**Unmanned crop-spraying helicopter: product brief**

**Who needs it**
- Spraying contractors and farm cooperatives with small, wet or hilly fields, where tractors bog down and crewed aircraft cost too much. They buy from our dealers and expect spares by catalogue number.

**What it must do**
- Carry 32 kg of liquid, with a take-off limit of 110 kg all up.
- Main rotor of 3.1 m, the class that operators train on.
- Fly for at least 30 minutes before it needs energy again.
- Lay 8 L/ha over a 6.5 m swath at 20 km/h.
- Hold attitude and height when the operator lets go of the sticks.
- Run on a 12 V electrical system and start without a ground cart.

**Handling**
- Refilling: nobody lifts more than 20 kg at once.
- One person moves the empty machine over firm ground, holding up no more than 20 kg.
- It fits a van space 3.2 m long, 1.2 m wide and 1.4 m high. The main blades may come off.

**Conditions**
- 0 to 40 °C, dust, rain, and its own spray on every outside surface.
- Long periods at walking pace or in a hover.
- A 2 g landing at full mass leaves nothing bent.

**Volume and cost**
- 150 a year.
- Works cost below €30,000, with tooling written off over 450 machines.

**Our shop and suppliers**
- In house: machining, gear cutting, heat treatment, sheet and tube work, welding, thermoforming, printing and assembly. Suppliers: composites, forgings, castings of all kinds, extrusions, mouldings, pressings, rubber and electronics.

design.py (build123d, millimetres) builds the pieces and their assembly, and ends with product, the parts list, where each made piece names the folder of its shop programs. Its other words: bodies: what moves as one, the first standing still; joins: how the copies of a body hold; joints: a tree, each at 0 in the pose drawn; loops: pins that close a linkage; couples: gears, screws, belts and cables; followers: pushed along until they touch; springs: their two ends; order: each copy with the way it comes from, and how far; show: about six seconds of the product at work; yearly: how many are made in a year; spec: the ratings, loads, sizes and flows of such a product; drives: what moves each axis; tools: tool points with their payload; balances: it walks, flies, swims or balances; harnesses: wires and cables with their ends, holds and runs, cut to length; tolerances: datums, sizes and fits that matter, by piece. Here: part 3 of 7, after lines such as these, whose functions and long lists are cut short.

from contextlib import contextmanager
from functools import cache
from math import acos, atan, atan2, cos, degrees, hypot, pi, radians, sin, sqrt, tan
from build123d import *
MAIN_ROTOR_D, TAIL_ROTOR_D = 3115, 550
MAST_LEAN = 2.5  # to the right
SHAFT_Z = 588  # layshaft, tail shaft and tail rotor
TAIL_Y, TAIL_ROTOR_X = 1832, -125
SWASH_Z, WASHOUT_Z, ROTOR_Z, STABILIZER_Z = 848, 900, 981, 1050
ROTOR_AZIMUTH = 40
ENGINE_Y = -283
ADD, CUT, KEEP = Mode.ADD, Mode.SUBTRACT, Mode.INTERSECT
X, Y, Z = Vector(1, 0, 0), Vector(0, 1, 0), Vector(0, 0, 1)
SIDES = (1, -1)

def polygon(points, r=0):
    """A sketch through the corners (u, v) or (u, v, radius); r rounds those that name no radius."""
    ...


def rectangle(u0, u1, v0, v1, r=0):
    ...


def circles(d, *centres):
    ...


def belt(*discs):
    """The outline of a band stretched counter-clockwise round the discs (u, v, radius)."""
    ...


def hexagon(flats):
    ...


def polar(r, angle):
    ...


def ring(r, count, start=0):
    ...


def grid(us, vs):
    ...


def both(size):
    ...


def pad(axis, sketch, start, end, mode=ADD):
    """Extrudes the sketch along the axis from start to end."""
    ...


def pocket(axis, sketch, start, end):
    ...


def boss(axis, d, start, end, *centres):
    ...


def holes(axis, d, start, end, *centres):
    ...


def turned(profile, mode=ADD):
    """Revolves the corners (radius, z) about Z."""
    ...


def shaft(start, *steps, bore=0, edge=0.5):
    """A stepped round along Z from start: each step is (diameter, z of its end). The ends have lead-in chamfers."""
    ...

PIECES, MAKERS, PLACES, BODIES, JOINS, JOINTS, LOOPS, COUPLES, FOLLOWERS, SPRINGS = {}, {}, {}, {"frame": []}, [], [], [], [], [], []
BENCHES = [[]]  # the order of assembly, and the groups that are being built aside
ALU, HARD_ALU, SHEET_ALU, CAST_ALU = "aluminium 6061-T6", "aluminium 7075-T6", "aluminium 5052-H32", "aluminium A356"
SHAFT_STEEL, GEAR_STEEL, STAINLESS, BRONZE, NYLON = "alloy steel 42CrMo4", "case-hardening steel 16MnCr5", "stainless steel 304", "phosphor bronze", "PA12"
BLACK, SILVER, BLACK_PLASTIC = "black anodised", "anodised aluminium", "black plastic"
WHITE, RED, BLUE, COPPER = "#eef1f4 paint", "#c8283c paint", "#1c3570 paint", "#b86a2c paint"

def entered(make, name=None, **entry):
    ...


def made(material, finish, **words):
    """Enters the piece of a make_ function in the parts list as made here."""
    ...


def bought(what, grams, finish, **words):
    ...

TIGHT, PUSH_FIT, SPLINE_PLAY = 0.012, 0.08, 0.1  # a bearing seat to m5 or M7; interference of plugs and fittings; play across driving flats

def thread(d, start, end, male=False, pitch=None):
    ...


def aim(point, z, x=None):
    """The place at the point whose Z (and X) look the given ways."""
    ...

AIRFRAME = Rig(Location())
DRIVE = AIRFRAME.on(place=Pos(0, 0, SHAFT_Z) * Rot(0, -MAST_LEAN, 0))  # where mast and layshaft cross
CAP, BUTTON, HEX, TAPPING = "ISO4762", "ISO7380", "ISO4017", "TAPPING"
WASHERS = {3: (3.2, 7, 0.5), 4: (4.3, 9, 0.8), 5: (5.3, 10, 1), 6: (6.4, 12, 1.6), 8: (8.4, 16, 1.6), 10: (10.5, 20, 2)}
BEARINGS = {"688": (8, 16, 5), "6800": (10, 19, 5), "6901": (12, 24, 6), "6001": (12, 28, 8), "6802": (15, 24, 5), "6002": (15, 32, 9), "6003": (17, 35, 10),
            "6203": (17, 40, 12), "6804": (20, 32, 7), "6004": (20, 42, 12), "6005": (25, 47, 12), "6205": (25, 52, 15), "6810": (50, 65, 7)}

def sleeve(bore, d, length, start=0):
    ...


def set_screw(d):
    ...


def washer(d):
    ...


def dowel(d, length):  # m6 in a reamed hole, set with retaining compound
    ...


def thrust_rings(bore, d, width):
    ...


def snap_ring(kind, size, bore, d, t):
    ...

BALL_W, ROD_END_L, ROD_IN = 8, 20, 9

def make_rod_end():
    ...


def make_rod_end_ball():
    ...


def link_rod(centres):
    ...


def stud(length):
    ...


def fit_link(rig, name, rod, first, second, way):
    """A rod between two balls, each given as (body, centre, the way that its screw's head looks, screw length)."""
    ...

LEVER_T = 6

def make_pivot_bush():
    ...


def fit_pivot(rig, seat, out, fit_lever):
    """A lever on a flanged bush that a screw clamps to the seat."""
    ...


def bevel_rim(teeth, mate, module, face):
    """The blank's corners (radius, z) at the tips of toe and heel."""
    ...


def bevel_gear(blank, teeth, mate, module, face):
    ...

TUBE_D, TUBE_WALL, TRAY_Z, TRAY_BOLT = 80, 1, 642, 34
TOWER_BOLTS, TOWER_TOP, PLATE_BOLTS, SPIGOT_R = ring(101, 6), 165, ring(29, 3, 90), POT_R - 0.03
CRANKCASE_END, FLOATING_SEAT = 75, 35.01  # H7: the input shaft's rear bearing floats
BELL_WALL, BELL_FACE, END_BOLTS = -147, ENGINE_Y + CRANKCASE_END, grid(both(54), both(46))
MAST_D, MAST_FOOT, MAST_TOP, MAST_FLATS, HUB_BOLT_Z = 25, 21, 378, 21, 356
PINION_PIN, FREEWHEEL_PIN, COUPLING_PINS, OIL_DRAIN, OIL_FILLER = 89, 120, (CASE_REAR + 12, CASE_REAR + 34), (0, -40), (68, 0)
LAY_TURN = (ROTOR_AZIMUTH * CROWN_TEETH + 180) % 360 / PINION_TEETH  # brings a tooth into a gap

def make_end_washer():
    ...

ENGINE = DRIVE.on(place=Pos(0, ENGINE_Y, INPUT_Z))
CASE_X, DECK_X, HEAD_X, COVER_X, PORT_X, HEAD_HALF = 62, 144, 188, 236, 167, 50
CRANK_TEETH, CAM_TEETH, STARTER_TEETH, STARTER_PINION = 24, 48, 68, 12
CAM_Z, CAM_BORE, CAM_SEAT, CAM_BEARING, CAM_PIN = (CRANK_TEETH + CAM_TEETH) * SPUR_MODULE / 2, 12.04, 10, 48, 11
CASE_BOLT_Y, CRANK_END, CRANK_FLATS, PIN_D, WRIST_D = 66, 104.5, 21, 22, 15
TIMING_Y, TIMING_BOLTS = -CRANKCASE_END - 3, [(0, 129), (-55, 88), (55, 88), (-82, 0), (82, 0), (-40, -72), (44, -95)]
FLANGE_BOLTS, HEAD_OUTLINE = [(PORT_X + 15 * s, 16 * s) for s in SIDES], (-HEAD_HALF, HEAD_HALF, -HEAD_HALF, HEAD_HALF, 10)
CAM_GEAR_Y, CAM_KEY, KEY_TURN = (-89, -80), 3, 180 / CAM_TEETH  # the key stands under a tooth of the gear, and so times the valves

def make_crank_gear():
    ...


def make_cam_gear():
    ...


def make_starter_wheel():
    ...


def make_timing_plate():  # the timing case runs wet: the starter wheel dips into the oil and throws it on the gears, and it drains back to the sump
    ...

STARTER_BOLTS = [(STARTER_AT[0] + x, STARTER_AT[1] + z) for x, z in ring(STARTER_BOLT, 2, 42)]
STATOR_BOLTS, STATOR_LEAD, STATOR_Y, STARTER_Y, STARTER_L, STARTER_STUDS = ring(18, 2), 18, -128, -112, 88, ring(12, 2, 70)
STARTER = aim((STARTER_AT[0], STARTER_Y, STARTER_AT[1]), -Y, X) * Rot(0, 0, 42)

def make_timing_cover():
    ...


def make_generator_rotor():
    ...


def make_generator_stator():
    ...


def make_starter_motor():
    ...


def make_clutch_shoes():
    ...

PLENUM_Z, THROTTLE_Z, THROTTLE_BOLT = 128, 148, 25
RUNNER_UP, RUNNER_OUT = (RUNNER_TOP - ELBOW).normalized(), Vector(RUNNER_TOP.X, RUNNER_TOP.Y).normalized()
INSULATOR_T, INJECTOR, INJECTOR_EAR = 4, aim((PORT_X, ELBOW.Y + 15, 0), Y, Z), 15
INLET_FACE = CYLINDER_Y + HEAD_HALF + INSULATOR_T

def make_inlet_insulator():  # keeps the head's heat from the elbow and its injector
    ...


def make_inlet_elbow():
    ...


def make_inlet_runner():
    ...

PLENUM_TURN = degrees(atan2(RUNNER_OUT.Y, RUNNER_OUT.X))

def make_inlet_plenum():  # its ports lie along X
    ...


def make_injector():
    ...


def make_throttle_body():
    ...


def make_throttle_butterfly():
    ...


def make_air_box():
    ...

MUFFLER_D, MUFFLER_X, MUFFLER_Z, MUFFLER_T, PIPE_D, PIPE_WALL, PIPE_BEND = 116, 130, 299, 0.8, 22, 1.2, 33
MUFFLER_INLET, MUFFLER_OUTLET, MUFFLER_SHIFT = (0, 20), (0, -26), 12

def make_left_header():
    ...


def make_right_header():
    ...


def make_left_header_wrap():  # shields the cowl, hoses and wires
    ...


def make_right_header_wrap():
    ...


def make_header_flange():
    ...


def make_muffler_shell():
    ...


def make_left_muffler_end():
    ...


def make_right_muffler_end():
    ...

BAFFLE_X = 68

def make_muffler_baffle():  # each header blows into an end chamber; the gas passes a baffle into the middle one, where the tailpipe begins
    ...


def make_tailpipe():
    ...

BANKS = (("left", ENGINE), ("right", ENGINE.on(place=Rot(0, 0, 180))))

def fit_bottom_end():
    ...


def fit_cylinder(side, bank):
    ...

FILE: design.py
def fit_engine():
    rig, crank = ENGINE, ENGINE.on("crankshaft")
    fit_bottom_end()
    rig.put(make_timing_plate, way=Y * -40)
    rig.screws(HEX, 8, 16, -Y, *[(x, TIMING_Y, z) for x, z in END_BOLTS])
    front = aim((0, 0, 0), -Y, X)
    pinion = crank.put(make_crank_gear, front * Pos(0, 0, 79), Y * -40)
    wheel = rig.on("camshaft").put(make_cam_gear, Pos(0, CAM_GEAR_Y[1], CAM_Z) * front * Rot(0, 0, KEY_TURN), Y * -40, press="Camshaft-1")
    COUPLES.append({"follows": "camshaft", "drive": "crankshaft", "ratio": CRANK_TEETH / CAM_TEETH, "between": [wheel, pinion]})
    crank.put(make_starter_wheel, front * Pos(0, 0, 90), Y * -30)
    crank.put(make_generator_rotor, front, Y * -30)
    crank.put(make_clutch_shoes, aim((0, 0, 0), Y, X), Y * 40)
    for s in SIDES:
        crank.put(make_end_washer, aim((0, s * CRANK_END, 0), Y * s), Y * s * 30)
        crank.screws(HEX, 8, 16, Y * s, (0, s * (CRANK_END + 3), 0))
    with rig.aside("timing cover", Y * -60):
        rig.put(make_timing_cover)
        rig.put(make_generator_stator, front, Y * 60)
        rig.screws(CAP, 5, 16, -Y, *[(x, STATOR_Y - 5, z) for x, z in STATOR_BOLTS])
    rig.screws(CAP, 5, 45, -Y, *[(x, STARTER_Y, z) for x, z in TIMING_BOLTS], grip=-CRANKCASE_END - STARTER_Y)  # plate, cover and starter stand on liquid gasket
    rig.put(make_starter_motor, STARTER, Y * -40)  # its pinion slides into the starter wheel only while it cranks, and has no couple
    rig.screws(CAP, 6, 16, -Y, *[(x, STARTER_Y - 6, z) for x, z in STARTER_BOLTS])
    for side, bank in BANKS:
        fit_cylinder(side, bank)


def fit_breathing():
    rig = ENGINE
    for side, bank in BANKS:
        bank.put(make_inlet_insulator, way=Y * 20)
    with rig.aside("inlet manifold", Z * 160):
        with rig.aside("manifold weldment", None):  # TIG welded in a jig
            plenum = rig.put(make_inlet_plenum, Rot(0, 0, PLENUM_TURN))
            elbows = [bank.put(make_inlet_elbow, way=RUNNER_UP * -25, weld=bank.put(make_inlet_runner, way=RUNNER_OUT * 25, weld=plenum)) for side, bank in BANKS]
        for elbow, (side, bank) in zip(elbows, BANKS):
            bank.put(make_injector, INJECTOR, Y * 20, press=elbow)
            bank.on(place=INJECTOR).screws(CAP, 4, 10, Z, (0, INJECTOR_EAR, 3))
    for side, bank in BANKS:
        bank.screws(CAP, 5, 20, Y, *[(x, INLET_FACE + 6, z) for x, z in FLANGE_BOLTS])  # on liquid gasket
    body, _ = rig.unit(make_throttle_body, make_throttle_butterfly, "throttle", Pos(0, 0, THROTTLE_Z), Z * 30)
    rig.screws(CAP, 4, 12, Z, *[(x, y, THROTTLE_Z + 4) for x, y in ring(THROTTLE_BOLT, 2, 135)])
    rig.put(make_air_box, Pos(0, 0, THROTTLE_Z + 32), Z * 30, clamp=body)
    rig.joint("throttle", "hinge", "throttle", (0, 0, THROTTLE_Z + 18), X, range=[-45, 30])
    can = AIRFRAME.on(place=Pos(MUFFLER_SHIFT, ENGINE_Y, MUFFLER_Z))
    with rig.aside("exhaust", Z * -80):  # TIG welded
        shell = can.put(make_muffler_shell, aim((0, 0, 0), X))
        for s in SIDES:
            can.put(make_muffler_baffle, Pos(s * BAFFLE_X, 0, 0), X * s * 70, weld=shell)
        for s, end, pipe in ((1, make_left_muffler_end, make_left_header), (-1, make_right_muffler_end, make_right_header)):
            plate = can.put(end, Pos(s * (MUFFLER_X + 0.75) - 0.75, 0, 0), X * s * 20, weld=shell)
            tube = AIRFRAME.put(pipe, way=X * s * 60, weld=plate)
            rig.put(make_header_flange, Pos(s * PORT_X, 0, -HEAD_HALF), Z * 20, weld=tube)
        can.put(make_tailpipe, Pos(-MUFFLER_X, *MUFFLER_OUTLET), X * -120, weld=plate)
    rig.screws(CAP, 5, 12, -Z, *[(s * PORT_X + x, 0, -HEAD_HALF - 3) for s in SIDES for x in both(16)])
    for wrap, pipe in ((make_left_header_wrap, "Left header-1"), (make_right_header_wrap, "Right header-1")):
        AIRFRAME.put(wrap, tie=pipe)
        BENCHES[-1][-1]["in_place"] = "wound"


# ---------------------------------------------------------------- servos, swashplate and rotor head

SWASH, WASHOUT, HUB, BAR = (z - SHAFT_Z for z in (SWASH_Z, WASHOUT_Z, ROTOR_Z, STABILIZER_Z))
ROTOR = DRIVE.on("main rotor", Rot(0, 0, ROTOR_AZIMUTH))  # x along the blades, y along the stabilizer bar
SERVO_ANGLES, SERVO_R, SERVO_Z, SERVO_OFFSET, HORN_L, TAIL_HORN_L = (270, 30, 150), 50, 131, 26, 22, 11
SWASH_SERVO, TAIL_SERVO = (66, 30, 42, 16), (40, 20, 26, 10)  # long, wide, under and over the lugs
PLATE_T, STAR_DROP, STAR_R, RING_R = 5, 11, SERVO_R + HORN_L, 46
MID_PITCH, CONING, BLADE_BOLT_R = 7, 2, 222  # the servos give -0.8 to 14.8 degrees; a hover takes 8.5 empty and 11.7 at 110 kg
MIXER_Y, MIXER_OUT, SEESAW_DROP, PADDLE_BALL = 60, 92, 18, (34, 33)
GUIDE_Y, COVER_POSTS = 60, [(10, -124), (10, 92)]
GUIDE_PINS, SERVO_SOCKET = ring(17.5, 2, 135), 40


def servo_screws(size):
    return [(-size[1] / 2 - 5, 0), (size[0] - size[1] / 2 + 5, 0)]


def servo_case(size):
    long, wide, under, over = size
    with BuildPart() as part:
        pad("z", rectangle(-wide / 2, long - wide / 2, -wide / 2, wide / 2, 3.5), -under, over)
        pad("z", rectangle(-wide / 2 - 9, long - wide / 2 + 9, 1 - wide / 2, wide / 2 - 1, 2), 0, 3)
        holes("z", 4.5, 0, 3, *servo_screws(size))
        holes("z", 8.06, over - 8, over)
    return part.part


def servo_output(size):
    with BuildPart() as part:
        boss("z", 8, size[3] - 7.95, size[3] + 1)
        pad("z", hexagon(6), size[3] + 1, size[3] + 5.8)
        holes("z", 3, size[3] - 3, size[3] + 6)
    return part.part


BIG_SERVO, SMALL_SERVO = "sealed brushless servo 5 N m 12 V with position sensor", "sealed brushless servo 2 N m 12 V with position sensor"


@bought(BIG_SERVO, 260, BLACK)
def make_swash_servo():
    with BuildPart() as part:
        add(servo_case(SWASH_SERVO))
        pad("z", rectangle(SERVO_SOCKET - 5, SERVO_SOCKET + 5, -5, 5, 1), -SWASH_SERVO[2] - 3, 0)
    return part.part


@bought(BIG_SERVO, 4, "steel", threads=[thread(3, (0, 0, SWASH_SERVO[3] + 5.8), (0, 0, SWASH_SERVO[3] - 3))])
def make_swash_servo_output():
    return servo_output(SWASH_SERVO)


@bought(SMALL_SERVO, 75, BLACK)
def make_tail_servo():
    return servo_case(TAIL_SERVO)


@bought(SMALL_SERVO, 4, "steel", threads=[thread(3, (0, 0, TAIL_SERVO[3] + 5.8), (0, 0, TAIL_SERVO[3] - 3))])
def make_tail_servo_output():
    return servo_output(TAIL_SERVO)


def horn(length):
    with BuildPart() as part:
        pad("z", belt((0, 0, 7), (length, 0, 4.2)), 0, 5)
        pocket("z", hexagon(6 + SPLINE_PLAY), 0, 5)
        holes("z", 4, 0, 5, (length, 0))
    return part.part


@made(HARD_ALU, BLACK)
def make_servo_horn():
    return horn(HORN_L)


@made(HARD_ALU, BLACK)
def make_tail_servo_horn():  # half as long as the grips' horns, so that it doubles the servo's torque
    return horn(TAIL_HORN_L)


def fit_servo(rig, name, case, output, lever, size, travel):
    """The servo stands on the rig's origin; its horn lies across the case."""
    arm = rig.on(name, Rot(0, 0, 90))
    rig.step([rig.copy(case), arm.copy(output)], Z * (size[2] + 5))
    rig.screws(CAP, 4, 10, Z, *[(x, y, 3) for x, y in servo_screws(size)])
    arm.put(lever, Pos(0, 0, size[3] + 1), Z * 10)
    arm.put(washer(3), Pos(0, 0, size[3] + 6), Z * 10)
    arm.screws(CAP, 3, 8, Z, (0, 0, size[3] + 6.5))
    rig.joint(name, "hinge", name, (0, 0, size[3]), Z, range=[-travel, travel])


BRACKET_TOP, BRACKET_SCREWS = TOWER_TOP - SERVO_Z, (-9, 9)


@made(ALU, BLACK)
def make_servo_bracket():
    with BuildPart() as part:
        pad("z", rectangle(-BRACKET_TOP, 62, -20, 20, 3), -8, 0)
        pocket("z", rectangle(-15.5, 51.5, -15.5, 15.5, 3.5), -8, 0)
        holes("z", 4, -8, 0, *servo_screws(SWASH_SERVO))
        holes("x", 4, -BRACKET_TOP, 10 - BRACKET_TOP, *grid(BRACKET_SCREWS, [-4]))
    return part.part


def servo_place(angle):
    return Rot(0, 0, angle) * aim((SERVO_R, SERVO_OFFSET, SERVO_Z), -Y, -Z)


BRACKET_HOLES = [tuple((servo_place(a) * Pos(0, y, -4)).position)[:2] for a in SERVO_ANGLES for y in BRACKET_SCREWS]
GUIDE_SCREWS = grid(both(7), [GUIDE_Y + 4])


@made(ALU, BLACK)
def make_servo_plate():
    with BuildPart() as part:
        pad("z", belt((0, 0, 74), (*COVER_POSTS[0], 9)) + belt((0, 0, 60), (*COVER_POSTS[1], 9)), 0, PLATE_T)
        holes("z", 42, 0, PLATE_T)
        holes("z", 26, 0, PLATE_T, *[polar(STAR_R - 2, a) for a in SERVO_ANGLES])
        holes("z", 5.5, 0, PLATE_T, *PLATE_BOLTS, *COVER_POSTS)
        holes("z", 4.5, 0, PLATE_T, *BRACKET_HOLES, *GUIDE_SCREWS, *grid(YOKE_SCREWS, [YOKE_Y]))
    return part.part


@made(HARD_ALU, BLACK)
def make_swash_guide():
    foot, pin = TOWER_TOP + PLATE_T, SWASH - STAR_DROP
    with BuildPart() as part:
        pad("y", polygon([(-12, foot), (12, foot), (12, foot + 18), (9, pin + 22, 2), (-9, pin + 22, 2), (-12, foot + 18)]), GUIDE_Y, GUIDE_Y + 8)
        pocket("y", belt((0, pin - 20, 4.05), (0, pin + 26, 4.05)), GUIDE_Y, GUIDE_Y + 8)
        holes("z", 4, foot, foot + 10, *GUIDE_SCREWS)
    return part.part


@made(BRONZE, "bronze")
def make_guide_spool():
    with BuildPart() as part:
        shaft(-6.5, (11, -5), (8, 5), (11, 6.5), bore=5.1, edge=0.2)
    return part.part


# A retaining ring holds each ring of the swashplate's bearing against its shoulder: diameter, from and to of their grooves
SWASH_GROOVES = ((48.8, 4, 5.6), (66.2, -4.6, -3))
SWASH_BALL = "sliding spherical plain bearing 25 x 42 x 24"


@bought(SWASH_BALL, 60, "steel")
def make_swash_ball():
    with BuildPart() as part:
        Sphere(18.5)
        pad("z", circles(40), -12, 12, KEEP)
        holes("z", MAST_D + 0.06, -12, 12)
    return part.part


@bought(SWASH_BALL, 40, "steel")
def make_swash_ball_race():
    with BuildPart() as part:
        boss("z", 42, -6, 6)
        Sphere(18.55, mode=CUT)
    return part.part


@made(HARD_ALU, BLACK)
def make_fixed_swashplate():
    tip, low, high = STAR_R - BALL_W / 2, -STAR_DROP - 4, -STAR_DROP + 4
    corners = []
    for angle, reach in sorted([*[(a, tip) for a in SERVO_ANGLES], (90, 48)]):
        corners += [(*tuple(Vector(*p).rotate(Axis.Z, angle))[:2], r) for p, r in (((30, -9), 5), ((reach, -4), 0), ((reach, 4), 0), ((30, 9), 5))]
    with BuildPart() as part:
        pad("z", polygon(corners) + circles(60), low, high)
        shaft(high, (54, -3), (50 + TIGHT / 2, 7.5), edge=0)
        d, *span = SWASH_GROOVES[0]
        pocket("z", circles(52) - circles(d), *span)
        holes("z", 42.04, -6, 7.5)  # the race is bonded in, and so does not swell the bearing's seat
        holes("z", 39, low, -6)
        with Locations(*[aim((*polar(tip, a), -STAR_DROP), (*polar(1, a), 0)) for a in SERVO_ANGLES], aim((0, 48, -STAR_DROP), Y)):
            Cylinder(2, 21, mode=CUT)
        holes("y", 5, 36, 48, (0, -STAR_DROP))
    return part.part


@made(HARD_ALU, BLACK)
def make_rotating_swashplate():
    tip = RING_R - BALL_W / 2
    with BuildPart() as part:
        pad("z", polygon([(*tuple(Vector(*p).rotate(Axis.Z, a))[:2], r) for a in range(0, 360, 90) for p, r in (((tip, -4), 0), ((tip, 4), 0), ((28, 28), 30))]), -6, 6)
        holes("z", 65 - TIGHT, -6, 4)  # bearing 6810
        holes("z", *SWASH_GROOVES[1])
        holes("z", 60, 4, 6)
        for axis in "xy":
            holes(axis, 4, -tip, tip)
    return part.part


SLIDER_Y = 22


@made(HARD_ALU, BLACK)
def make_washout_slider():
    with BuildPart() as part:
        pad("z", rectangle(-19, 19, -SLIDER_Y, SLIDER_Y, 8), -7, 7)
        boss("z", 29, -20, -7)
        holes("z", MAST_D + 0.06, -20, 7)
        holes("z", 4.1, -7, 7, *GUIDE_PINS)
        holes("y", 4, -SLIDER_Y, SLIDER_Y)
    return part.part


def bellows(start, pitch, radii, wall=1):
    """Rubber folds along Z, whose valleys and crests have these radii."""
    inside = [(r, start + pitch * k) for k, r in enumerate(radii)]
    with BuildPart() as part:
        turned(inside + [(r + wall, z) for r, z in inside[::-1]])
    return part.part


@bought("rubber bellows 25 x 30 x 11", 2, "black rubber", material="rubber EPDM")
def make_upper_mast_boot():
    return bellows(7, 2.2, (12.7, 14, 12.7, 14, 12.7, 14))


@bought("conical rubber bellows 41 x 54 x 23", 6, "black rubber", material="rubber EPDM")
def make_lower_mast_boot():  # keeps spray from the sliding ball
    return bellows(-7, -2.875, (20.4, 23, 20.9, 24, 21.9, 25, 22.9, 26, 24))


@made(HARD_ALU, BLACK)
def make_washout_arm():
    with BuildPart() as part:
        pad("z", belt((-RING_R, 0, 5.5), (0, 0, 7)) + belt((0, 0, 7), (PADDLE_BALL[0], 0, 4.2)), 0, LEVER_T)
        holes("z", 6, 0, LEVER_T, (0, 0), (-RING_R, 0))
        holes("z", 4, 0, LEVER_T, (PADDLE_BALL[0], 0))
    return part.part


@made(HARD_ALU, BLACK)
def make_washout_link():
    foot = SWASH - WASHOUT + ROD_END_L
    with BuildPart() as part:
        pad("x", polygon([(-4, foot), (4, foot), (4, foot + 10, 6), (SLIDER_Y, -5), (SLIDER_Y, 5), (-4, 5, 4)]), -4.5, 4.5)
        holes("y", 4, SLIDER_Y - 9, SLIDER_Y)
        holes("z", 4, foot, foot + 12)
    return part.part


HUB_X, HUB_W, CHEEK_X, CHEEK_T = 48, 44, 14, 5.5
SPINDLE_D, SPINDLE_STEP, DAMPER_L, DRIVE_BLOCK = 20, 125, 14, (10, 32, 28)
BLOCK_X = HUB_X - DRIVE_BLOCK[0]


@made(HARD_ALU, BLACK)
def make_rotor_hub():
    top, neck = BAR - HUB, HUB_BOLT_Z - HUB - 13
    half = [(20, neck), (20, -21, 6), (HUB_X, -21, 2), (HUB_X, 21, 2), (CHEEK_X + CHEEK_T, 21, 5.5), (CHEEK_X + CHEEK_T, top + 12), (CHEEK_X, top + 12), (CHEEK_X, 26, 6)]
    with BuildPart() as part:
        pad("y", polygon(half + [(-p[0], *p[1:]) for p in half[::-1]]), -HUB_W / 2, HUB_W / 2)
        pad("x", polygon([(-22, neck), (22, neck), (22, 32), (9, top + 12, 7), (-9, top + 12, 7), (-22, 32)]), -HUB_X, HUB_X, KEEP)
        holes("z", MAST_D + 0.02, neck, MAST_TOP - HUB)
        holes("z", 4, neck, neck + 10, *GUIDE_PINS)
        holes("x", 10.1, -20, 20, (0, HUB_BOLT_Z - HUB))
        holes("x", SPINDLE_D + 3, -HUB_X, HUB_X)
        for s in SIDES:
            holes("x", 30, *sorted((s * (BLOCK_X - DAMPER_L), s * HUB_X)))
            pocket("x", rectangle(-DRIVE_BLOCK[1] / 2, DRIVE_BLOCK[1] / 2, -21, 21), *sorted((s * BLOCK_X, s * HUB_X)))
        holes("x", 6, -30, 30, (0, top))
    return part.part


@bought("rubber damper bush 20 x 30 x 14, 90 Shore A", 7, "black rubber", material="rubber NBR")
def make_flap_damper():  # bears the lift alone, 1.9 MPa
    return sleeve(SPINDLE_D, 30, DAMPER_L)


@made(BRONZE, "bronze")
def make_drive_block():  # slides up and down in the hub's slot as the spindle rocks, and passes the torque at 8 MPa
    long, wide, high = DRIVE_BLOCK
    with BuildPart() as part:
        pad("z", rectangle(0.03 - wide / 2, wide / 2 - 0.03, -high / 2, high / 2, 3.2), 0, long)
        holes("z", SPINDLE_D + 0.04, 0, long)
    return part.part

# A grip: inner bearing, the spindle's end and its bearing, thrust bearing width, inner end, shoulder, end of the barrel, blade bolt, its size, barrel, over the cheeks
# A main grip pulls 14.8 kN on a thrust bearing 51202 (25 kN static), a tail grip 3.6 kN on a needle thrust bearing (8.3 kN static).
MAIN_GRIP = dict(inner="6804", spindle=15, bearing="6002", thrust=12, start=50, shoulder=136, fork=172, bolt=BLADE_BOLT_R, screw=10, barrel=46, thick=46)
TAIL_GRIP = dict(inner="688", spindle=8, bearing="688", thrust=5.5, start=17, shoulder=32, fork=50, bolt=66, screw=5, barrel=24, thick=24)


def spindle_end(grip):
    return grip["shoulder"] + grip["thrust"] + 2 + BEARINGS[grip["bearing"]][2]


@made(SHAFT_STEEL, "steel")
def make_spindle():
    end = spindle_end(MAIN_GRIP)
    with BuildPart() as part:
        shaft(-end, (15, -SPINDLE_STEP), (SPINDLE_D + TIGHT / 2, SPINDLE_STEP), (15, end))
        for z in (-end, end - 22):
            holes("z", 10, z, z + 22)
    return part.part


def shim(bore):
    d = BEARINGS[{20: "6804", 15: "6002", 8: "688"}[bore]]
    outside = round(d[0] + 0.3 * (d[1] - d[0]))
    return entered(lambda: sleeve(bore + 0.1, outside, 2), f"Shim ring {bore}", bought=f"shim ring DIN 988 {bore} x {outside} x 2", material="steel", finish="steel", grams=round((outside ** 2 - bore ** 2) / 81, 1))


def grip_body(inner, spindle, bearing, thrust, start, shoulder, fork, bolt, screw, barrel, thick):
    """The barrel and fork of a blade grip, along X."""
    seat, r = BEARINGS[bearing][1], barrel / 2
    pad("x", rectangle(-r, r, -thick / 2, thick / 2, round(barrel / 4)), start, bolt + r)
    pad("z", rectangle(start, fork, -r, r) + belt((fork, 0, r), (bolt, 0, 0.7 * r)), -thick, thick, KEEP)
    pocket("y", rectangle(fork, bolt + barrel, -seat / 2 - 0.2, seat / 2 + 0.2, barrel / 7), -r, r)
    holes("x", spindle + 3, start, fork)
    holes("x", BEARINGS[inner][1] - TIGHT, start, start + BEARINGS[inner][2])
    holes("x", seat - TIGHT, shoulder, fork + barrel / 7)
    holes("z", screw + 0.1, -thick, thick, (bolt, 0))


ARM_SCREWS = (74, 100)


@made(HARD_ALU, BLACK)
def make_blade_grip():
    with BuildPart() as part:
        grip_body(**MAIN_GRIP)
        holes("x", SPINDLE_D + 3, MAIN_GRIP["start"], SPINDLE_STEP + 2)
        holes("y", 6, -23, 0, *grid(ARM_SCREWS, [0]))
    return part.part


MIXER_SEAT = BALL_W / 2 + LEVER_T + 1
MIXER_PIVOT = polar(MIXER_Y, 180 + MID_PITCH)  # y and z in the grip


@made(HARD_ALU, BLACK)
def make_pitch_arm():
    with BuildPart() as part:
        pad("z", polygon([(110, -23), (56, -23), (MIXER_SEAT, 7 - MIXER_Y), (MIXER_SEAT, -7 - MIXER_Y), (26, -7 - MIXER_Y, 4), (62, -33, 8), (110, -33, 3)]), -16, 7)
        holes("y", 6.6, -40, -23, *grid(ARM_SCREWS, [0]))
        holes("x", 4, MIXER_SEAT, MIXER_SEAT + 9, MIXER_PIVOT)
    return part.part


@made(HARD_ALU, BLACK)
def make_mixing_lever():
    ends = (RING_R - MIXER_Y, MIXER_OUT - MIXER_Y)
    with BuildPart() as part:
        pad("z", belt((ends[0], 0, 4.2), (0, 0, 7)) + belt((0, 0, 7), (ends[1], 0, 4.2)), 0, LEVER_T)
        holes("z", 6, 0, LEVER_T)
        holes("z", 4, 0, LEVER_T, *grid(ends, [0]))
    return part.part


SEESAW_Y, BAR_D, BAR_Y, PADDLE_Y = 106, 10, 470, (410, 654)
ARM_Y = PADDLE_BALL[1] + BALL_W / 2


SEESAW_X = CHEEK_X - 1.15  # 0.3 of end play between the flanges of its bushes


@made(HARD_ALU, BLACK)
def make_seesaw():
    x = SEESAW_X
    with BuildPart() as part:
        pad("x", polygon([(-SEESAW_Y, -23), (SEESAW_Y, -23), (SEESAW_Y, 12), (-SEESAW_Y, 12)], 2), -x, x)
        pocket("x", polygon([(-78, -24), (-70, -17, 6), (70, -17, 6), (78, -24)]), -x, x)
        for s in SIDES:
            pocket("x", rectangle(*sorted((s * (ARM_Y - 4), s * (ARM_Y + 14))), -12, 20, 3.5), -x, x)
            pocket("z", rectangle(*sorted((-s * BALL_W / 2, s * 20)), *sorted((s * 60, s * 120)), 5), -24, -10.5)
            holes("y", 19 - TIGHT, *sorted((s * (SEESAW_Y - 5), s * SEESAW_Y)))
        holes("y", 12, -SEESAW_Y, SEESAW_Y)
        holes("x", 4, -x, x, (0, 0), *grid(both(MIXER_OUT), [-SEESAW_DROP]))
    return part.part


@made(STAINLESS, "blackened steel")
def make_stabilizer_bar():
    with BuildPart() as part:
        shaft(-BAR_Y, (BAR_D, BAR_Y), bore=6, edge=0)
        holes("y", 4.2, -6, 6, *grid([0], both(BAR_Y - 35)))
    return part.part


@made(HARD_ALU, BLACK)
def make_paddle_arm():
    with BuildPart() as part:
        pad("z", polygon([(-9, -8), (8, -8), (PADDLE_BALL[0] + 4.5, -4), (PADDLE_BALL[0] + 4.5, 4), (8, 11), (-9, 11)], 3), 0, 10)
        holes("z", BAR_D + 0.05, 0, 10)
        holes("z", 4, 0, 10, (PADDLE_BALL[0], 0))
        holes("y", 5, 0, 11, (0, 5))
    return part.part


@made(HARD_ALU, BLACK)
def make_bar_collar():
    with BuildPart() as part:
        shaft(0, (12.6, 1), (22, 12), bore=BAR_D + 0.05, edge=0.3)
        holes("x", 5, 0, 12, (0, 6.5))
    return part.part


GLASS_NYLON, EDGE_LAND, DRAFT = "PA6-GF30", 0.8, 0.03


def aerofoil(x, lead, trail, thick, pitch=0, square=0, half=0, lean=0, land=EDGE_LAND):
    """A symmetric section at x, from its leading edge at y = -lead to its trailing edge; square = 1 fills it out to a block with a round leading edge."""
    chord, sides = lead + trail, []
    for s in SIDES:
        points = []
        for k in range(15):
            u = (1 - cos(pi * k / 14)) / 2
            wing = 10 * (0.2969 * sqrt(u) - 0.126 * u - 0.3516 * u ** 2 + 0.2843 * u ** 3 - 0.1036 * u ** 4)
            block = sqrt(1 - (1 - min(1, 5 * u)) ** 2)
            y, high = u * chord - lead, thick / 2 * (wing + square * (block - wing)) + land * u * (1 - square)
            points.append(Vector(x + lean * high, y, s * high - y * tan(radians(pitch))))
        sides.append(points)
    upper, lower = (Edge.make_spline(side, parameters=list(range(15))) for side in sides)
    if half:
        skin, tail = upper if half > 0 else lower, Vector(x, trail + DRAFT * high, 0)
        return Wire([skin, Edge.make_line(skin @ 1, tail), Edge.make_line(tail, skin @ 0)])
    return Wire([upper, lower, Edge.make_line(sides[0][-1], sides[1][-1])])


def wing(rows, half=0, land=EDGE_LAND):
    """The whole wing, or its upper (1) or lower (-1) half with drafted ends."""
    leans = [DRAFT * abs(half), *[0] * (len(rows) - 2), -DRAFT * abs(half)]
    return Solid.make_loft([aerofoil(*row, half=half, lean=lean, land=land) for row, lean in zip(rows, leans)], ruled=True)


def wing_inside(rows, wall):
    """The room that a wall leaves in a wing's lower half; the trailing edge stays solid."""
    inside = []
    for k, (x, lead, trail, thick, pitch, square) in enumerate(rows):
        solid = wall * (square + (1 - square) * (lead + trail) / (1.17 * thick))
        inside.append((x + wall * ((k == 0) - (k == len(rows) - 1)), lead - wall, trail - solid, thick - 2 * wall, pitch, square))
    return wing(inside, -1)


def rib(at):
    """The section of a rib that stands on the inside of a wing's lower skin."""
    return polygon([(at - 0.7, 1), (at + 0.7, 1), (at + 0.85, -14), (at - 0.85, -14)])


PADDLE = [(x, lead, trail, thick, 0, 0) for x, lead, trail, thick in ((PADDLE_Y[0] + 40, 28, 62, 15), (PADDLE_Y[0] + 70, 32, 76, 15), (PADDLE_Y[1] - 20, 32, 76, 13), (PADDLE_Y[1], 22, 66, 6))]
PADDLE_WALL, PADDLE_NECK, PADDLE_SCREW, PADDLE_RIBS = 2, 8, BAR_Y - 35, (520, 580)


def paddle_neck():
    with BuildPart() as part:
        extrude(rectangle(PADDLE_Y[0], BAR_Y + 5, -8.4, 8.4), PADDLE_NECK, dir=-Z, taper=1.5)
        fillet(part.edges().group_by(Axis.Z)[0].filter_by(Axis.X), 4.4)
    return part.part


def paddle_hollows():
    with BuildPart() as part:
        add(wing_inside(PADDLE, PADDLE_WALL))
        extrude(rectangle(PADDLE_Y[0], BAR_Y + 3, -7.4, 7.4), PADDLE_NECK, dir=-Z, taper=-1.5, mode=CUT)
        for x in PADDLE_RIBS:
            pocket("y", rib(x), -40, 80)
        with Locations(aim((0, 0, 0), X)):
            add(Solid.revolve(polygon([(0, PADDLE_Y[0] - 1), (BAR_D / 2 + 0.15, PADDLE_Y[0] - 1), (BAR_D / 2 + 0.15, BAR_Y + 0.5), (0, BAR_Y + 1.5)]).moved(Plane.XZ.location).face(), 360, Axis.Z))
        boss("z", 4.4, -PADDLE_NECK, 0, (PADDLE_SCREW, 0))
    return part.part


@made(GLASS_NYLON, BLACK_PLASTIC)
def make_lower_paddle_shell():
    with BuildPart() as part:
        add([wing(PADDLE, -1), paddle_neck()])
        add(paddle_hollows(), mode=CUT)
    return part.part


@made(GLASS_NYLON, BLACK_PLASTIC)
def make_upper_paddle_shell():
    with BuildPart() as part:
        add(make_lower_paddle_shell())
        mirror(about=Plane.XY, mode=Mode.REPLACE)
    return part.part


# From the blade bolt outward: station, ahead of and behind the pitch axis, thickness, pitch, squareness
BLADE_TIP = (MAIN_ROTOR_D / 2 - BLADE_BOLT_R) / cos(radians(CONING))
BLADE_ROOT_T = BEARINGS[MAIN_GRIP["bearing"]][1] + 0.4
MAIN_BLADE = [(-44, 24, 22, 26, 0, 1), (40, 28, 28, 26, 0, 1), (110, 32, 62, 25, 0, 0.25), (180, 35, 118, 23, 0, 0), (520, 35, 118, 21, 0, 0), (660, 35, 100, 19, 0, 0), (1230, 35, 100, 16, 0, 0),
              (1300, 24, 100, 13, 0, 0), (BLADE_TIP, 0, 100, 8, 0, 0)]
BLADE_WALL, BLADE_RIBS, BLADE_WEB = 2.2, (0, 70, *range(160, 1220, 105)), 8
SPAR_T, SPAR_W, SPAR_Y, SPAR_EYE, SPAR_END, ROOT_BORE, ROOT_FLANGE = 5, 18, -19, 20, 1225, 18, (36, 13.8)


def spar_outline(gap=0):
    nose = lambda x: (x, SPAR_Y, SPAR_W / 2 + gap)
    return belt((0, 0, SPAR_EYE + gap), nose(185), nose(300)) + belt(nose(300), nose(SPAR_END))


def blade_hollows():
    """The lower shell's cells between ribs and web, the spar's seat in them, and the hole for the root bush."""
    deep, downward = MAIN_BLADE[0][3] / 2, Plane((0, 0, 0), z_dir=-Z)
    with BuildPart() as part:
        add(wing_inside(MAIN_BLADE, BLADE_WALL))
        for x in BLADE_RIBS:
            pocket("y", rib(x), -40, 125)
        pocket("x", rib(BLADE_WEB), -50, 1310)
        add(Solid.make_cone(12.2, 12.4, deep, downward), mode=CUT)
        pad("z", spar_outline(0.1), -SPAR_T / 2 - 0.1, 1)
        add(Solid.make_cone(ROOT_BORE / 2 + 0.7, ROOT_BORE / 2 + 0.5, deep + 0.2, downward))
    return part.part


@made(GLASS_NYLON, WHITE)
def make_lower_blade_shell():
    with BuildPart() as part:
        add(wing(MAIN_BLADE, -1))
        add(blade_hollows(), mode=CUT)
    return part.part


@made(GLASS_NYLON, WHITE)
def make_upper_blade_shell():
    with BuildPart() as part:
        add(make_lower_blade_shell())
        mirror(about=Plane.XY, mode=Mode.REPLACE)
    return part.part


@made(SHAFT_STEEL, "steel")
def make_blade_spar():  # bedded in epoxy between the shells, it takes the blade's pull to the bolt and weights the nose
    with BuildPart() as part:
        pad("z", spar_outline(), -SPAR_T / 2, SPAR_T / 2)
        add(Solid.make_cylinder(ROOT_BORE / 2, 40).moved(Rot(0, CONING, 0) * Pos(0, 0, -20)), mode=CUT)
    return part.part


@made(SHAFT_STEEL, "blackened steel")
def make_root_bush():  # in one piece from cheek to cheek
    with BuildPart() as part:
        shaft(-BLADE_ROOT_T / 2, (ROOT_BORE - 0.03, ROOT_FLANGE[1]), (ROOT_FLANGE[0], BLADE_ROOT_T / 2), bore=10.1, edge=0.3)
    return part.part


@made(SHAFT_STEEL, "blackened steel")
def make_root_flange():
    with BuildPart() as part:
        shaft(-BLADE_ROOT_T / 2, (ROOT_FLANGE[0], -ROOT_FLANGE[1]), bore=ROOT_BORE + 0.05, edge=0)
    return part.part


def fit_grip(rig, name, make, pitch, spindle_copy, weights, inner, spindle, bearing, thrust, start, shoulder, screw, **_):
    """A grip on its two radial bearings and its thrust bearing, along the rig's X."""
    grip, width = rig.on(name, Rot(-pitch, 0, 0)), BEARINGS[bearing][2]
    rig.put(shim(BEARINGS[inner][0]), aim((start - 2, 0, 0), X), X * 130)
    with rig.aside(name, X * 130):
        copy = grip.put(make)
        grip.bearing(inner, (start, 0, 0), X, X * -20, rig.body, {"press": spindle_copy}, press=copy)
        for out in weights:
            seat = X * COUNTERWEIGHT_X + out * (TAIL_GRIP["thick"] / 2)
            grip.put(make_tail_counterweight, aim(seat, out), out * 10)
            grip.screws(CAP, 4, 16, out, seat + out * COUNTERWEIGHT_L)
    grip.unit(*thrust_rings(spindle, BEARINGS[bearing][1], thrust), rig.body, aim((shoulder, 0, 0), X), X * 120)
    rig.put(shim(spindle), aim((shoulder + thrust, 0, 0), X), X * 110)
    grip.bearing(bearing, (shoulder + thrust + 2, 0, 0), X, X * 110, rig.body, press=copy)
    end = shoulder + thrust + 2 + width
    rig.put(washer(screw), aim((end, 0, 0), X), X * 100)
    rig.screws(CAP, screw, 2 * screw, X, (end + WASHERS[screw][2], 0, 0))
    rig.joint(name, "hinge", name, (start, 0, 0), -X)
    return grip


@made(STAINLESS, "stainless steel")
def make_servo_rod():
    return link_rod(SWASH - STAR_DROP - SERVO_Z)


@made(STAINLESS, "stainless steel")
def make_pitch_rod():
    return link_rod(HUB - SWASH)


@made(STAINLESS, "stainless steel")
def make_paddle_rod():
    return link_rod(BAR - WASHOUT)


def fit_swashplate():
    rig, top = DRIVE, TOWER_TOP + PLATE_T
    with rig.aside("servo deck", Z * 330):
        rig.put(make_servo_plate, Pos(0, 0, TOWER_TOP))
        rig.put(make_swash_guide, way=Z * 20)
        rig.screws(CAP, 4, 12, -Z, *[(x, y, TOWER_TOP) for x, y in GUIDE_SCREWS])
        for post, (x, y) in zip((make_front_cover_post, make_rear_cover_post), COVER_POSTS):
            rig.put(post, Pos(x, y, top), Z * 20)
            rig.screws(CAP, 5, 12, -Z, (x, y, TOWER_TOP))
        for k, angle in enumerate(SERVO_ANGLES):
            with rig.aside(f"servo {k + 1} on its bracket", Z * -30):
                rig.put(make_servo_bracket, servo_place(angle))
                fit_servo(rig.on(place=servo_place(angle)), f"servo {k + 1}", make_swash_servo, make_swash_servo_output, make_servo_horn, SWASH_SERVO, 32)
        rig.screws(CAP, 4, 12, Z, *[(x, y, top) for x, y in BRACKET_HOLES])
        AIRFRAME.put(make_cowl_yoke, way=Z * -20)
        rig.screws(TAPPING, 4.2, 16, Z, *[(x, YOKE_Y, top) for x in YOKE_SCREWS])
    rig.screws(CAP, 5, 16, Z, *[(x, y, top) for x, y in PLATE_BOLTS])
    fixed, turning = rig.on("fixed swashplate", Pos(0, 0, SWASH)), ROTOR.on("rotating swashplate", Pos(0, 0, SWASH))
    with rig.aside("swashplate", Z * 150):
        star = fixed.put(make_fixed_swashplate)
        fixed.unit(make_swash_ball_race, make_swash_ball, "swash ball", Location(), Z * 30, glue=star)
        with rig.aside("rotating swashplate", Z * 30):
            plate = turning.put(make_rotating_swashplate)
            turning.bearing("6810", (0, 0, -3), Z, Z * -20, fixed.body, {"press": star}, press=plate)
            turning.put(snap_ring("SB", 65, 61.6, SWASH_GROOVES[1][0], 1.5), Pos(0, 0, -4.5) * Rot(0, 0, 45), Z * -10)
        fixed.put(snap_ring("SW", 50, SWASH_GROOVES[0][0], 53.8, 1.5), Pos(0, 0, 4), Z * 10)
    spool = (0, GUIDE_Y + 4, -STAR_DROP)
    fixed.on("guide spool").put(make_guide_spool, aim(spool, Y), Z * 35)
    fixed.put(dowel(5, 36), aim((0, 36, -STAR_DROP), Y), Y * 40, press=star)
    fixed.joint("guide spool", "slide", "guide spool", spool, Y, range=[-2, 2])
    rig.joint("collective", "slide", "swash ball", (0, 0, SWASH), Z, range=[-12, 12])
    rig.on("swash ball").joint("cyclic", "ball", fixed.body, (0, 0, SWASH), Z, range=[-9, 9])
    fixed.joint("swash ring", "hinge", turning.body, (0, 0, 0), -Z)
    LOOPS.append({"between": ["frame", "guide spool"], "type": "slot", "at": fixed.point(*spool), "axis": rig.way(Y), "along": rig.way(Z)})
    for k, angle in enumerate(SERVO_ANGLES):
        fit_link(rig.on(place=Rot(0, 0, angle)), f"servo link {k + 1}", make_servo_rod,
                 (f"servo {k + 1}", (STAR_R, 0, SERVO_Z), -Y, 12), (fixed.body, (STAR_R, 0, SWASH - STAR_DROP), X, 16), [X * 3.5, Z * 150])


HALF_TURNS = (("A", ROTOR), ("B", ROTOR.on(place=Rot(0, 0, 180))))


def fit_rotor_head():
    with ROTOR.aside("washout", Z * 140):
        slide = ROTOR.on("washout slider", Pos(0, 0, WASHOUT))
        block = slide.put(make_washout_slider)
        slide.put(make_upper_mast_boot, way=Z * 10, glue=block)
        slide.put(make_lower_mast_boot, way=Z * -20, glue=block)
        ROTOR.joint("washout slider", "slide", "washout slider", (0, 0, WASHOUT), Z, range=[-12, 12])
        for k, half in HALF_TURNS:
            slider, arm, link = (half.on(body, Pos(0, 0, WASHOUT)) for body in ("washout slider", "washout arm " + k, "washout link " + k))
            fit_pivot(slider, (0, SLIDER_Y, 0), Y, lambda: arm.put(make_washout_arm, aim((0, SLIDER_Y + 1, 0), Y, X), Y * 12))
            ball = Vector(-RING_R, 0, SWASH - WASHOUT)
            link.put(make_pivot_bush, aim((-RING_R, SLIDER_Y, 0), Y), Y * -12)
            link.put(make_washout_link, Pos(-RING_R, 0, 0), X * -20)
            link.put(washer(4), aim((-RING_R, SLIDER_Y + LEVER_T + 1.1, 0), Y), Y * 8)
            link.screws(BUTTON, 4, 14, Y, (-RING_R, SLIDER_Y + LEVER_T + 1.9, 0))
            link.put(stud(18), Pos(ball + Z * (ROD_END_L + ROD_IN)), Z * -15)
            link.unit(make_rod_end, make_rod_end_ball, "rotating swashplate", aim(ball, -X, Z), Z * -15)
            slider.joint(arm.body, "hinge", arm.body, (0, SLIDER_Y + 4, 0), Y)
            arm.joint(link.body, "hinge", link.body, (-RING_R, SLIDER_Y + 4, 0), Y)
            LOOPS.append({"between": [link.body, "rotating swashplate"], "type": "ball", "at": link.point(*ball), "axis": link.way(X)})
    for k, half in HALF_TURNS:
        half.on("rotating swashplate").screws(CAP, 4, 16, -X, (-RING_R - BALL_W / 2, 0, SWASH))
    with ROTOR.aside("hub", Z * 90):
        hub = ROTOR.put(make_rotor_hub, Pos(0, 0, HUB))
        for x, y in GUIDE_PINS:
            ROTOR.put(dowel(4, 60), aim((x, y, HUB_BOLT_Z - 3), -Z), Z * -20, press=hub)
    ROTOR.bolt(10, 40, X, (20, 0, HUB_BOLT_Z))
    for k, half in HALF_TURNS:
        half.put(make_flap_damper, aim((BLOCK_X - DAMPER_L, 0, HUB), X), X * 30, press=[hub, "Spindle-1"])  # the spindle rocks about 2 degrees in them; that is no joint here
    spindle = ROTOR.put(make_spindle, aim((0, 0, HUB), X), X * 220)
    for k, half in HALF_TURNS:
        level = half.on(place=Pos(0, 0, HUB))
        level.put(make_drive_block, aim((BLOCK_X, 0, 0), X, Y), X * 130)
        grip = fit_grip(level, "blade pitch " + k, make_blade_grip, MID_PITCH, spindle, (), **MAIN_GRIP)
        pivot, mixer = level.on(grip.body), level.on("mixing lever " + k)
        with grip.aside("pitch arm " + k, Y * -60):
            grip.put(make_pitch_arm)
            fit_pivot(pivot, (MIXER_SEAT, -MIXER_Y, 0), -X, lambda: mixer.put(make_mixing_lever, aim((MIXER_SEAT - 1, -MIXER_Y, 0), -X, -Y), X * -12))
        grip.screws(CAP, 6, 20, -Y, *[(x, -33, 0) for x in ARM_SCREWS])
        pivot.joint(mixer.body, "hinge", mixer.body, (MIXER_SEAT - 4, -MIXER_Y, 0), X)
    for k, half in HALF_TURNS:
        half.on("stabilizer flap").put(make_pivot_bush, aim((SEESAW_X, 0, BAR), X), [X * -9, Z * 30])
    seesaw = ROTOR.on("stabilizer flap").put(make_seesaw, Pos(0, 0, BAR), Z * 50)
    for k, half in HALF_TURNS:
        flap = half.on("stabilizer flap", Pos(0, 0, BAR))
        flap.put(washer(4), aim((SEESAW_X + LEVER_T + 1.1, 0, 0), X), X * 8)
        flap.screws(BUTTON, 4, 14, X, (SEESAW_X + LEVER_T + 1.9, 0, 0))
        flap.bearing("6800", (0, SEESAW_Y, 0), -Y, Y * 15, "paddle pitch", press=seesaw)
    for k, half in HALF_TURNS:
        half.on("paddle pitch").put(make_paddle_arm, aim((0, ARM_Y + 10, BAR), -Y, X), Z * 30)
    ROTOR.on("paddle pitch").put(make_stabilizer_bar, aim((0, 0, BAR), Y, X), Y * 600)
    ROTOR.joint("stabilizer flap", "hinge", "stabilizer flap", (0, 0, BAR), X, range=[-15, 15], holds_by="load")
    ROTOR.on("stabilizer flap").joint("paddle pitch", "hinge", "paddle pitch", (0, 0, BAR), Y)
    for k, half in HALF_TURNS:
        bar = half.on("paddle pitch", Pos(0, 0, BAR))
        bar.put(set_screw(5), Pos(0, ARM_Y + 5, BAR_D / 2 + 6), Z * 10)
        bar.put(make_bar_collar, aim((0, SEESAW_Y, 0), Y, Z), Y * 380)
        bar.put(set_screw(5), Pos(0, SEESAW_Y + 6.5, BAR_D / 2 + 6), Z * 10)
        with bar.aside("paddle " + k, Y * 70):
            lower = bar.put(make_lower_paddle_shell, Rot(0, 0, 90))
            bar.put(make_upper_paddle_shell, Rot(0, 0, 90), Z * 15, glue=lower)
        bar.screws(BUTTON, 4, 25, Z, (0, PADDLE_SCREW, PADDLE_NECK), grip=2 * PADDLE_NECK)
    for k, half in HALF_TURNS:
        mixer = "mixing lever " + k
        fit_link(half, "pitch link " + k, make_pitch_rod, ("rotating swashplate", (0, -RING_R, SWASH), -Y, 16), (mixer, (0, -RING_R, HUB), -X, 14), Vector(-40, -40, 0))
        fit_link(half, "flap link " + k, None, (mixer, (0, -MIXER_OUT, HUB), -X, 14), ("stabilizer flap", (0, -MIXER_OUT, BAR - SEESAW_DROP), -X, 16), X * -40)
        fit_link(half, "paddle link " + k, make_paddle_rod, ("washout arm " + k, (*PADDLE_BALL, WASHOUT), Y, 14), ("paddle pitch", (*PADDLE_BALL, BAR), -Y, 16), X * 40)


def fit_main_blades():
    for k, half in HALF_TURNS:
        grip = half.on("blade pitch " + k, Pos(BLADE_BOLT_R, 0, HUB) * Rot(-MID_PITCH, 0, 0))
        with grip.aside("main blade " + k, X * 80):
            blade = grip.on(place=Rot(0, -CONING, 0))
            lower = blade.put(make_lower_blade_shell)
            spar = blade.put(make_blade_spar, way=Z * 15, glue=lower)
            upper = blade.put(make_upper_blade_shell, way=Z * 20, glue=[lower, spar])
            bush = grip.put(make_root_bush, way=Z * 40, glue=[upper, spar, lower])
            grip.put(make_root_flange, way=Z * -10, glue=bush)
        # The blade leads, lags and folds about this bolt against friction; that is no joint here
        grip.bolt(10, MAIN_GRIP["thick"], Z, (0, 0, MAIN_GRIP["thick"] / 2))


# ---------------------------------------------------------------- tail drive and tail rotor

TAIL = AIRFRAME.on(place=Pos(0, TAIL_Y, SHAFT_Z))
TAIL_WHEEL, TAIL_PINION = (20, 12, 2.5, 8), (12, 20, 2.5, 8)  # teeth, mate, module, face; at 5,670 rpm, 15 degrees of pitch hold the full torque
TAIL_AZIMUTH = 540 / TAIL_PINION[0] + (LAY_TURN - MAST_LEAN) * TAIL_WHEEL[0] / TAIL_PINION[0]
TAIL_ROTOR = TAIL.on("tail rotor", Pos(TAIL_ROTOR_X, 0, 0) * Rot(TAIL_AZIMUTH, 0, 0) * aim((0, 0, 0), X, Z))  # z along its thrust
TUBE_Y, CARRIER_Y, TUBE_SCREW_Y, COVER_SCREW_Y = (154, TAIL_Y - 48), (670, 1220), TAIL_Y - 60, (1566, 1730)
TUBE_PLUG = TUBE_D - 2 * TUBE_WALL - 0.4  # enters the narrowest bore that the tube comes with
TAIL_SHAFT_WALL, NOSE_END, SEAL_W, TAIL_FILLER = 2, 72, 7, (26, 0)
TAIL_SHAFT_D, TAIL_CASE, NOSE_BOLTS, CAP_BOLTS = 15, 34, grid(both(22), both(22)), ring(27.5, 4, 45)
TAIL_PITCH, TAIL_BALL, YOKE_Z, COUNTERWEIGHT_X, COUNTERWEIGHT_L, RING_GROOVE = 8, (25, -22), 43, 27, 10, (24.8, 5, 6.3)
PITCH_RING_X, RING_PIN_Y, PUSHROD_AT, TAIL_SERVO_X = -68, 28, (42, 20), 10
TAIL_SERVO_Y = PUSHROD_AT[0] + TAIL_HORN_L
WHEEL_PIN, TAIL_PINION_PIN, STUB_PIN, YOKE_PINS = 31, 32, 94, grid([0], both(12))
BRACKET_BOLTS, FIN_BOLTS = grid(both(12), [22]), grid(both(12), [26])


@made(ALU, SILVER)
def make_tail_tube():
    with BuildPart() as part:
        shaft(TUBE_Y[0], (TUBE_D, TUBE_Y[1]), bore=TUBE_D - 2 * TUBE_WALL, edge=0)
        holes("x", 4.5, -50, 50, *grid([0], CARRIER_Y))
        holes("x", 3.3, -50, 50, *grid([0], COVER_SCREW_Y))
        for axis in "xy":
            holes(axis, 5.5, -50, 50, (0, TUBE_SCREW_Y))
    return part.part


@made(HARD_ALU, "aluminium")
def make_tail_drive_shaft():
    with BuildPart() as part:
        shaft(COUPLING_PINS[1] - 10, (TAIL_SHAFT_D, TAIL_Y - NOSE_END - SEAL_W - 1), bore=TAIL_SHAFT_D - 2 * TAIL_SHAFT_WALL, edge=0)
        holes("x", 4, -8, 8, (0, COUPLING_PINS[1]), (0, TAIL_Y - STUB_PIN))
    return part.part


@bought("rubber shaft coupling 40 x 44, bores 17 and 15, 12 N m", 130, "blackened steel")
def make_tail_coupling():
    with BuildPart() as part:
        middle = sum(COUPLING_PINS) / 2
        shaft(middle - 22, (30, middle - 5), (40, middle + 5), (30, middle + 22))
        holes("z", 17.04, middle - 22, middle - 0.5)
        holes("z", 15.1, middle + 0.5, middle + 22)
        holes("x", 4, -20, 20, *grid([0], COUPLING_PINS))
    return part.part


@made(NYLON, BLACK_PLASTIC)
def make_bearing_carrier():
    with BuildPart() as part:
        shaft(-7, (TUBE_PLUG - 0.1, 7), bore=20, edge=1)
        holes("z", 24.2, 2, 7)  # the bearing is bonded in
        holes("z", 17, -7, 7, *ring(26, 4, 45))
        for x in (-40, 24):
            holes("x", 3.4, x, x + 16)
    return part.part


@made(ALU, BLACK)
def make_tail_gear_case():  # filled with semi-fluid grease; lip seals close both shafts
    servo = [(TAIL_SERVO_X - x, TAIL_SERVO_Y) for x, _ in servo_screws(TAIL_SERVO)]
    with BuildPart() as part:
        pad("x", polygon([(-44, -33), (34, -33, 4), (34, -8, 6), (TAIL_SERVO_Y + 16, -8), (TAIL_SERVO_Y + 16, 0), (34, 0, 6), (34, 33, 2), (-44, 33)]), -TAIL_CASE, TAIL_CASE)
        boss("x", 31, -TAIL_CASE - SEAL_W, -TAIL_CASE)
        holes("y", 55, -44, -8)
        holes("z", 6, 20, 33, TAIL_FILLER)
        holes("x", 46, -22, TAIL_CASE)
        holes("x", 20, -TAIL_CASE, 0)
        holes("x", 24 - TIGHT, -TAIL_CASE - SEAL_W, 6 - TAIL_CASE)
        holes("x", 5.2, -TAIL_CASE, 22 - TAIL_CASE, (RING_PIN_Y, 0))
        holes("x", 4, TAIL_CASE - 10, TAIL_CASE, *CAP_BOLTS)
        holes("y", 4, -44, -34, *NOSE_BOLTS)
        pocket("z", rectangle(-20.5, 20.5, TAIL_SERVO_Y - 10.5, TAIL_SERVO_Y + 10.5, 3.5), -8, 0)
        holes("z", 4, -8, 0, *servo)
        holes("z", 4, 24, 33, *FIN_BOLTS)
        holes("z", 4, -33, -24, *BRACKET_BOLTS)
    return part.part


@made(ALU, BLACK)
def make_tail_case_nose():
    with BuildPart() as part:
        shaft(38, (54.96, 44), (TUBE_D, 48), (TUBE_PLUG, NOSE_END), (31, NOSE_END + SEAL_W), bore=20)
        holes("z", 24 - TIGHT, 38, 44)
        holes("z", 24 - TIGHT, NOSE_END - 6, NOSE_END + SEAL_W)
        holes("z", 4.5, 44, NOSE_END, *NOSE_BOLTS)
        holes("z", 11, 52, NOSE_END, *NOSE_BOLTS)
        for axis in "xy":
            for start in (-40, 27):
                holes(axis, 5, start, start + 13, (0, TAIL_Y - TUBE_SCREW_Y))
    return part.part


@made(ALU, BLACK)
def make_tail_case_cap():
    with BuildPart() as part:
        shaft(TAIL_CASE - 3, (45.96, TAIL_CASE), (64, TAIL_CASE + 4), (32, 46))
        holes("z", 24 - TIGHT, 30, 43)
        holes("z", 19, 43, 44)
        holes("z", 4.5, TAIL_CASE, 40, *CAP_BOLTS)
    return part.part


@bought("filler plug M6 x 8 with bonded seal", 3, "zinc steel", material="steel", threads=[thread(6, (0, 0, 0), (0, 0, -8), True)])
def make_tail_filler_plug():
    with BuildPart() as part:
        shaft(-8, (6, 0), (10.5, 3.5))
        pocket("z", hexagon(3), 0.5, 3.5)
    return part.part


TAIL_SEAT, TAIL_JOURNAL = 12.01, 8.004  # k5, for the bearings and the gears
TAIL_STUB = TAIL_SHAFT_D - 2 * TAIL_SHAFT_WALL - 0.1


@made(SHAFT_STEEL, "steel")
def make_tail_input_shaft():
    with BuildPart() as part:
        shaft(14, (TAIL_SEAT, NOSE_END + SEAL_W + 0.5), (TAIL_STUB, STUB_PIN + 10))
        holes("x", 4, -8, 8, (0, WHEEL_PIN), (0, STUB_PIN))
    return part.part


@made(SHAFT_STEEL, "steel")
def make_tail_rotor_shaft():
    with BuildPart() as part:
        shaft(TAIL_ROTOR_X - 10, (12, -TAIL_CASE - SEAL_W - 1), (TAIL_SEAT, 43))
        holes("x", 4, -8, 8, (0, TAIL_PINION_PIN))
        holes("y", 4, -8, 8, (0, TAIL_ROTOR_X - 4))
    return part.part


def tail_gear_blank(gear):
    back, end, pin = (23, 38, WHEEL_PIN) if gear == TAIL_WHEEL else (27.5, 37, TAIL_PINION_PIN)
    toe, heel = bevel_rim(*gear)
    with BuildPart() as part:
        turned([(6.02, toe[1] + 3.2), (toe[0] - 3.2, toe[1] + 3.2), (toe[0] - 0.3, toe[1]), toe, heel, (heel[0], back), (10, back), (10, end - 1), (7.7, end - 1), (7.7, end), (6.02, end)])
        holes("x", 4, -12, 12, (0, pin))
    return part.part


@made(GEAR_STEEL, "steel")
def make_tail_bevel_wheel():
    return bevel_gear(tail_gear_blank(TAIL_WHEEL), *TAIL_WHEEL)


@made(GEAR_STEEL, "steel")
def make_tail_bevel_pinion():
    return bevel_gear(tail_gear_blank(TAIL_PINION), *TAIL_PINION)


@made(SHAFT_STEEL, "blackened steel")
def make_tail_hub():
    end, start = spindle_end(TAIL_GRIP), TAIL_GRIP["start"] - 2
    with BuildPart() as part:
        shaft(-end, (TAIL_JOURNAL, -start), (12, -10), (32, 10), (12, start), (TAIL_JOURNAL, end), edge=0.3)
        pad("x", rectangle(-20, 20, -end, end), -10, 10, KEEP)
        holes("x", 12.02, -10, 10)
        holes("y", 4, -16, 16, (-4, 0))
        holes("x", 3, 2, 10, *grid(both(12), [0]))
        for z in (-end, end - 11):
            holes("z", 5, z, z + 11)
    return part.part


@made(HARD_ALU, "#c9a23c anodised")
def make_tail_grip():
    with BuildPart() as part:
        grip_body(**TAIL_GRIP)
        x0, x1, y = TAIL_GRIP["start"], TAIL_BALL[0] + 5, TAIL_BALL[1] + BALL_W / 2
        pad("z", polygon([(x0, y), (x1, y), (x1, -12, 5.5), (x1 + 6, -12), (x1 + 6, -11), (x0, -11)]), -4, 4)
        holes("y", 4, TAIL_BALL[1], 0, (TAIL_BALL[0], 0))
        holes("z", 4, -12, 12, (COUNTERWEIGHT_X, 0))
    return part.part


@made("brass C360", "brass")
def make_tail_counterweight():  # two on each grip, square to the chord, cancel the blade's twist toward flat
    return sleeve(4.2, 12, COUNTERWEIGHT_L)


TAIL_ROOT, TAIL_ROOT_T, TAIL_BORE, TAIL_FLANGE = BEARINGS[TAIL_GRIP["bearing"]][1] / 2 + 0.2, 4.4, 10, 15
TAIL_BLADE = [*((x, half, half, TAIL_ROOT_T, 0, 1) for x, half in ((-13.5, 6), (-10, 10.5), (-4, 13.5), (14, 13.5))),
              (48, 13, 37, 4, TAIL_PITCH, 0), (TAIL_ROTOR_D / 2 - TAIL_GRIP["bolt"], 13, 37, 2.8, TAIL_PITCH, 0)]


@made(GLASS_NYLON, BLACK_PLASTIC)
def make_tail_blade():
    with BuildPart() as part:
        add(wing(TAIL_BLADE, land=0.45))
        holes("z", TAIL_BORE + 0.1, -TAIL_ROOT, TAIL_ROOT)
    return part.part


@made(HARD_ALU, "aluminium")
def make_tail_root_bush():  # in one piece from cheek to cheek
    with BuildPart() as part:
        shaft(-TAIL_ROOT, (TAIL_BORE, TAIL_ROOT_T / 2 + 0.1), (TAIL_FLANGE, TAIL_ROOT), bore=5.1, edge=0.3)
    return part.part


@made(HARD_ALU, "aluminium")
def make_tail_root_flange():
    with BuildPart() as part:
        shaft(-TAIL_ROOT, (TAIL_FLANGE, -TAIL_ROOT_T / 2 - 0.1), bore=TAIL_BORE + 0.05, edge=0)
    return part.part


@made(BRONZE, "bronze")
def make_pitch_sleeve():
    with BuildPart() as part:
        shaft(YOKE_Z - 4, (15 + TIGHT, YOKE_Z + 19), (17.6, YOKE_Z + 26), bore=12.05, edge=0.3)
    return part.part


@made(HARD_ALU, BLACK)
def make_pitch_yoke():
    x, y = TAIL_BALL[0], TAIL_BALL[1] + BALL_W / 2
    half = [(-8, y, 5), (x + 4.5, y), (x + 4.5, y + 14, 2), (13, y + 14, 4)]
    with BuildPart() as part:
        pad("z", polygon(half + [(-p[0], -p[1], *p[2:]) for p in half]), -4, 4)
        boss("z", 17.6, 4, 14)
        holes("z", 14.97, -4, 14)
        holes("z", 3.1, -4, 4, *YOKE_PINS)
        for s in SIDES:
            holes("y", 4, *sorted((s * y, s * (y + 14))), (s * x, 0))
    return part.part


@made(HARD_ALU, BLACK)
def make_pitch_ring():
    y, top = PUSHROD_AT[0], PUSHROD_AT[1] - BALL_W / 2
    with BuildPart() as part:
        pad("x", polygon([(-16, -16, 15), (14, -16, 15), (y + 5, 2, 2), (y + 5, top), (-16, top, 15)]), -4, 8)
        holes("x", 24 - TIGHT, 0, 8)  # bearing 6802
        holes("x", *RING_GROOVE)
        holes("x", 21, -4, 0)
        holes("x", 5, -4, 8, (RING_PIN_Y, 0))
        holes("z", 4, top - 9, top, (0, y))
    return part.part


@made(STAINLESS, "stainless steel")
def make_tail_pushrod():
    return link_rod(TAIL_SERVO_X - PITCH_RING_X)


AERIAL_X, AERIAL_D, AERIAL_L = 68, 8, 470
AERIALS = (aim((AERIAL_X, 16, -4), (0, 0.13, 1), X), aim((AERIAL_X, -30, -92), (0, -0.85, -0.53), X))
TAIL_SKID_D, TAIL_SKID_WALL, TAIL_SKID_PATH = 12, 2, [(0, -4, -62), (0, 134, -330), (0, 176, -318)]
TAIL_SKID_WAY = (Vector(TAIL_SKID_PATH[1]) - Vector(TAIL_SKID_PATH[0])).normalized()
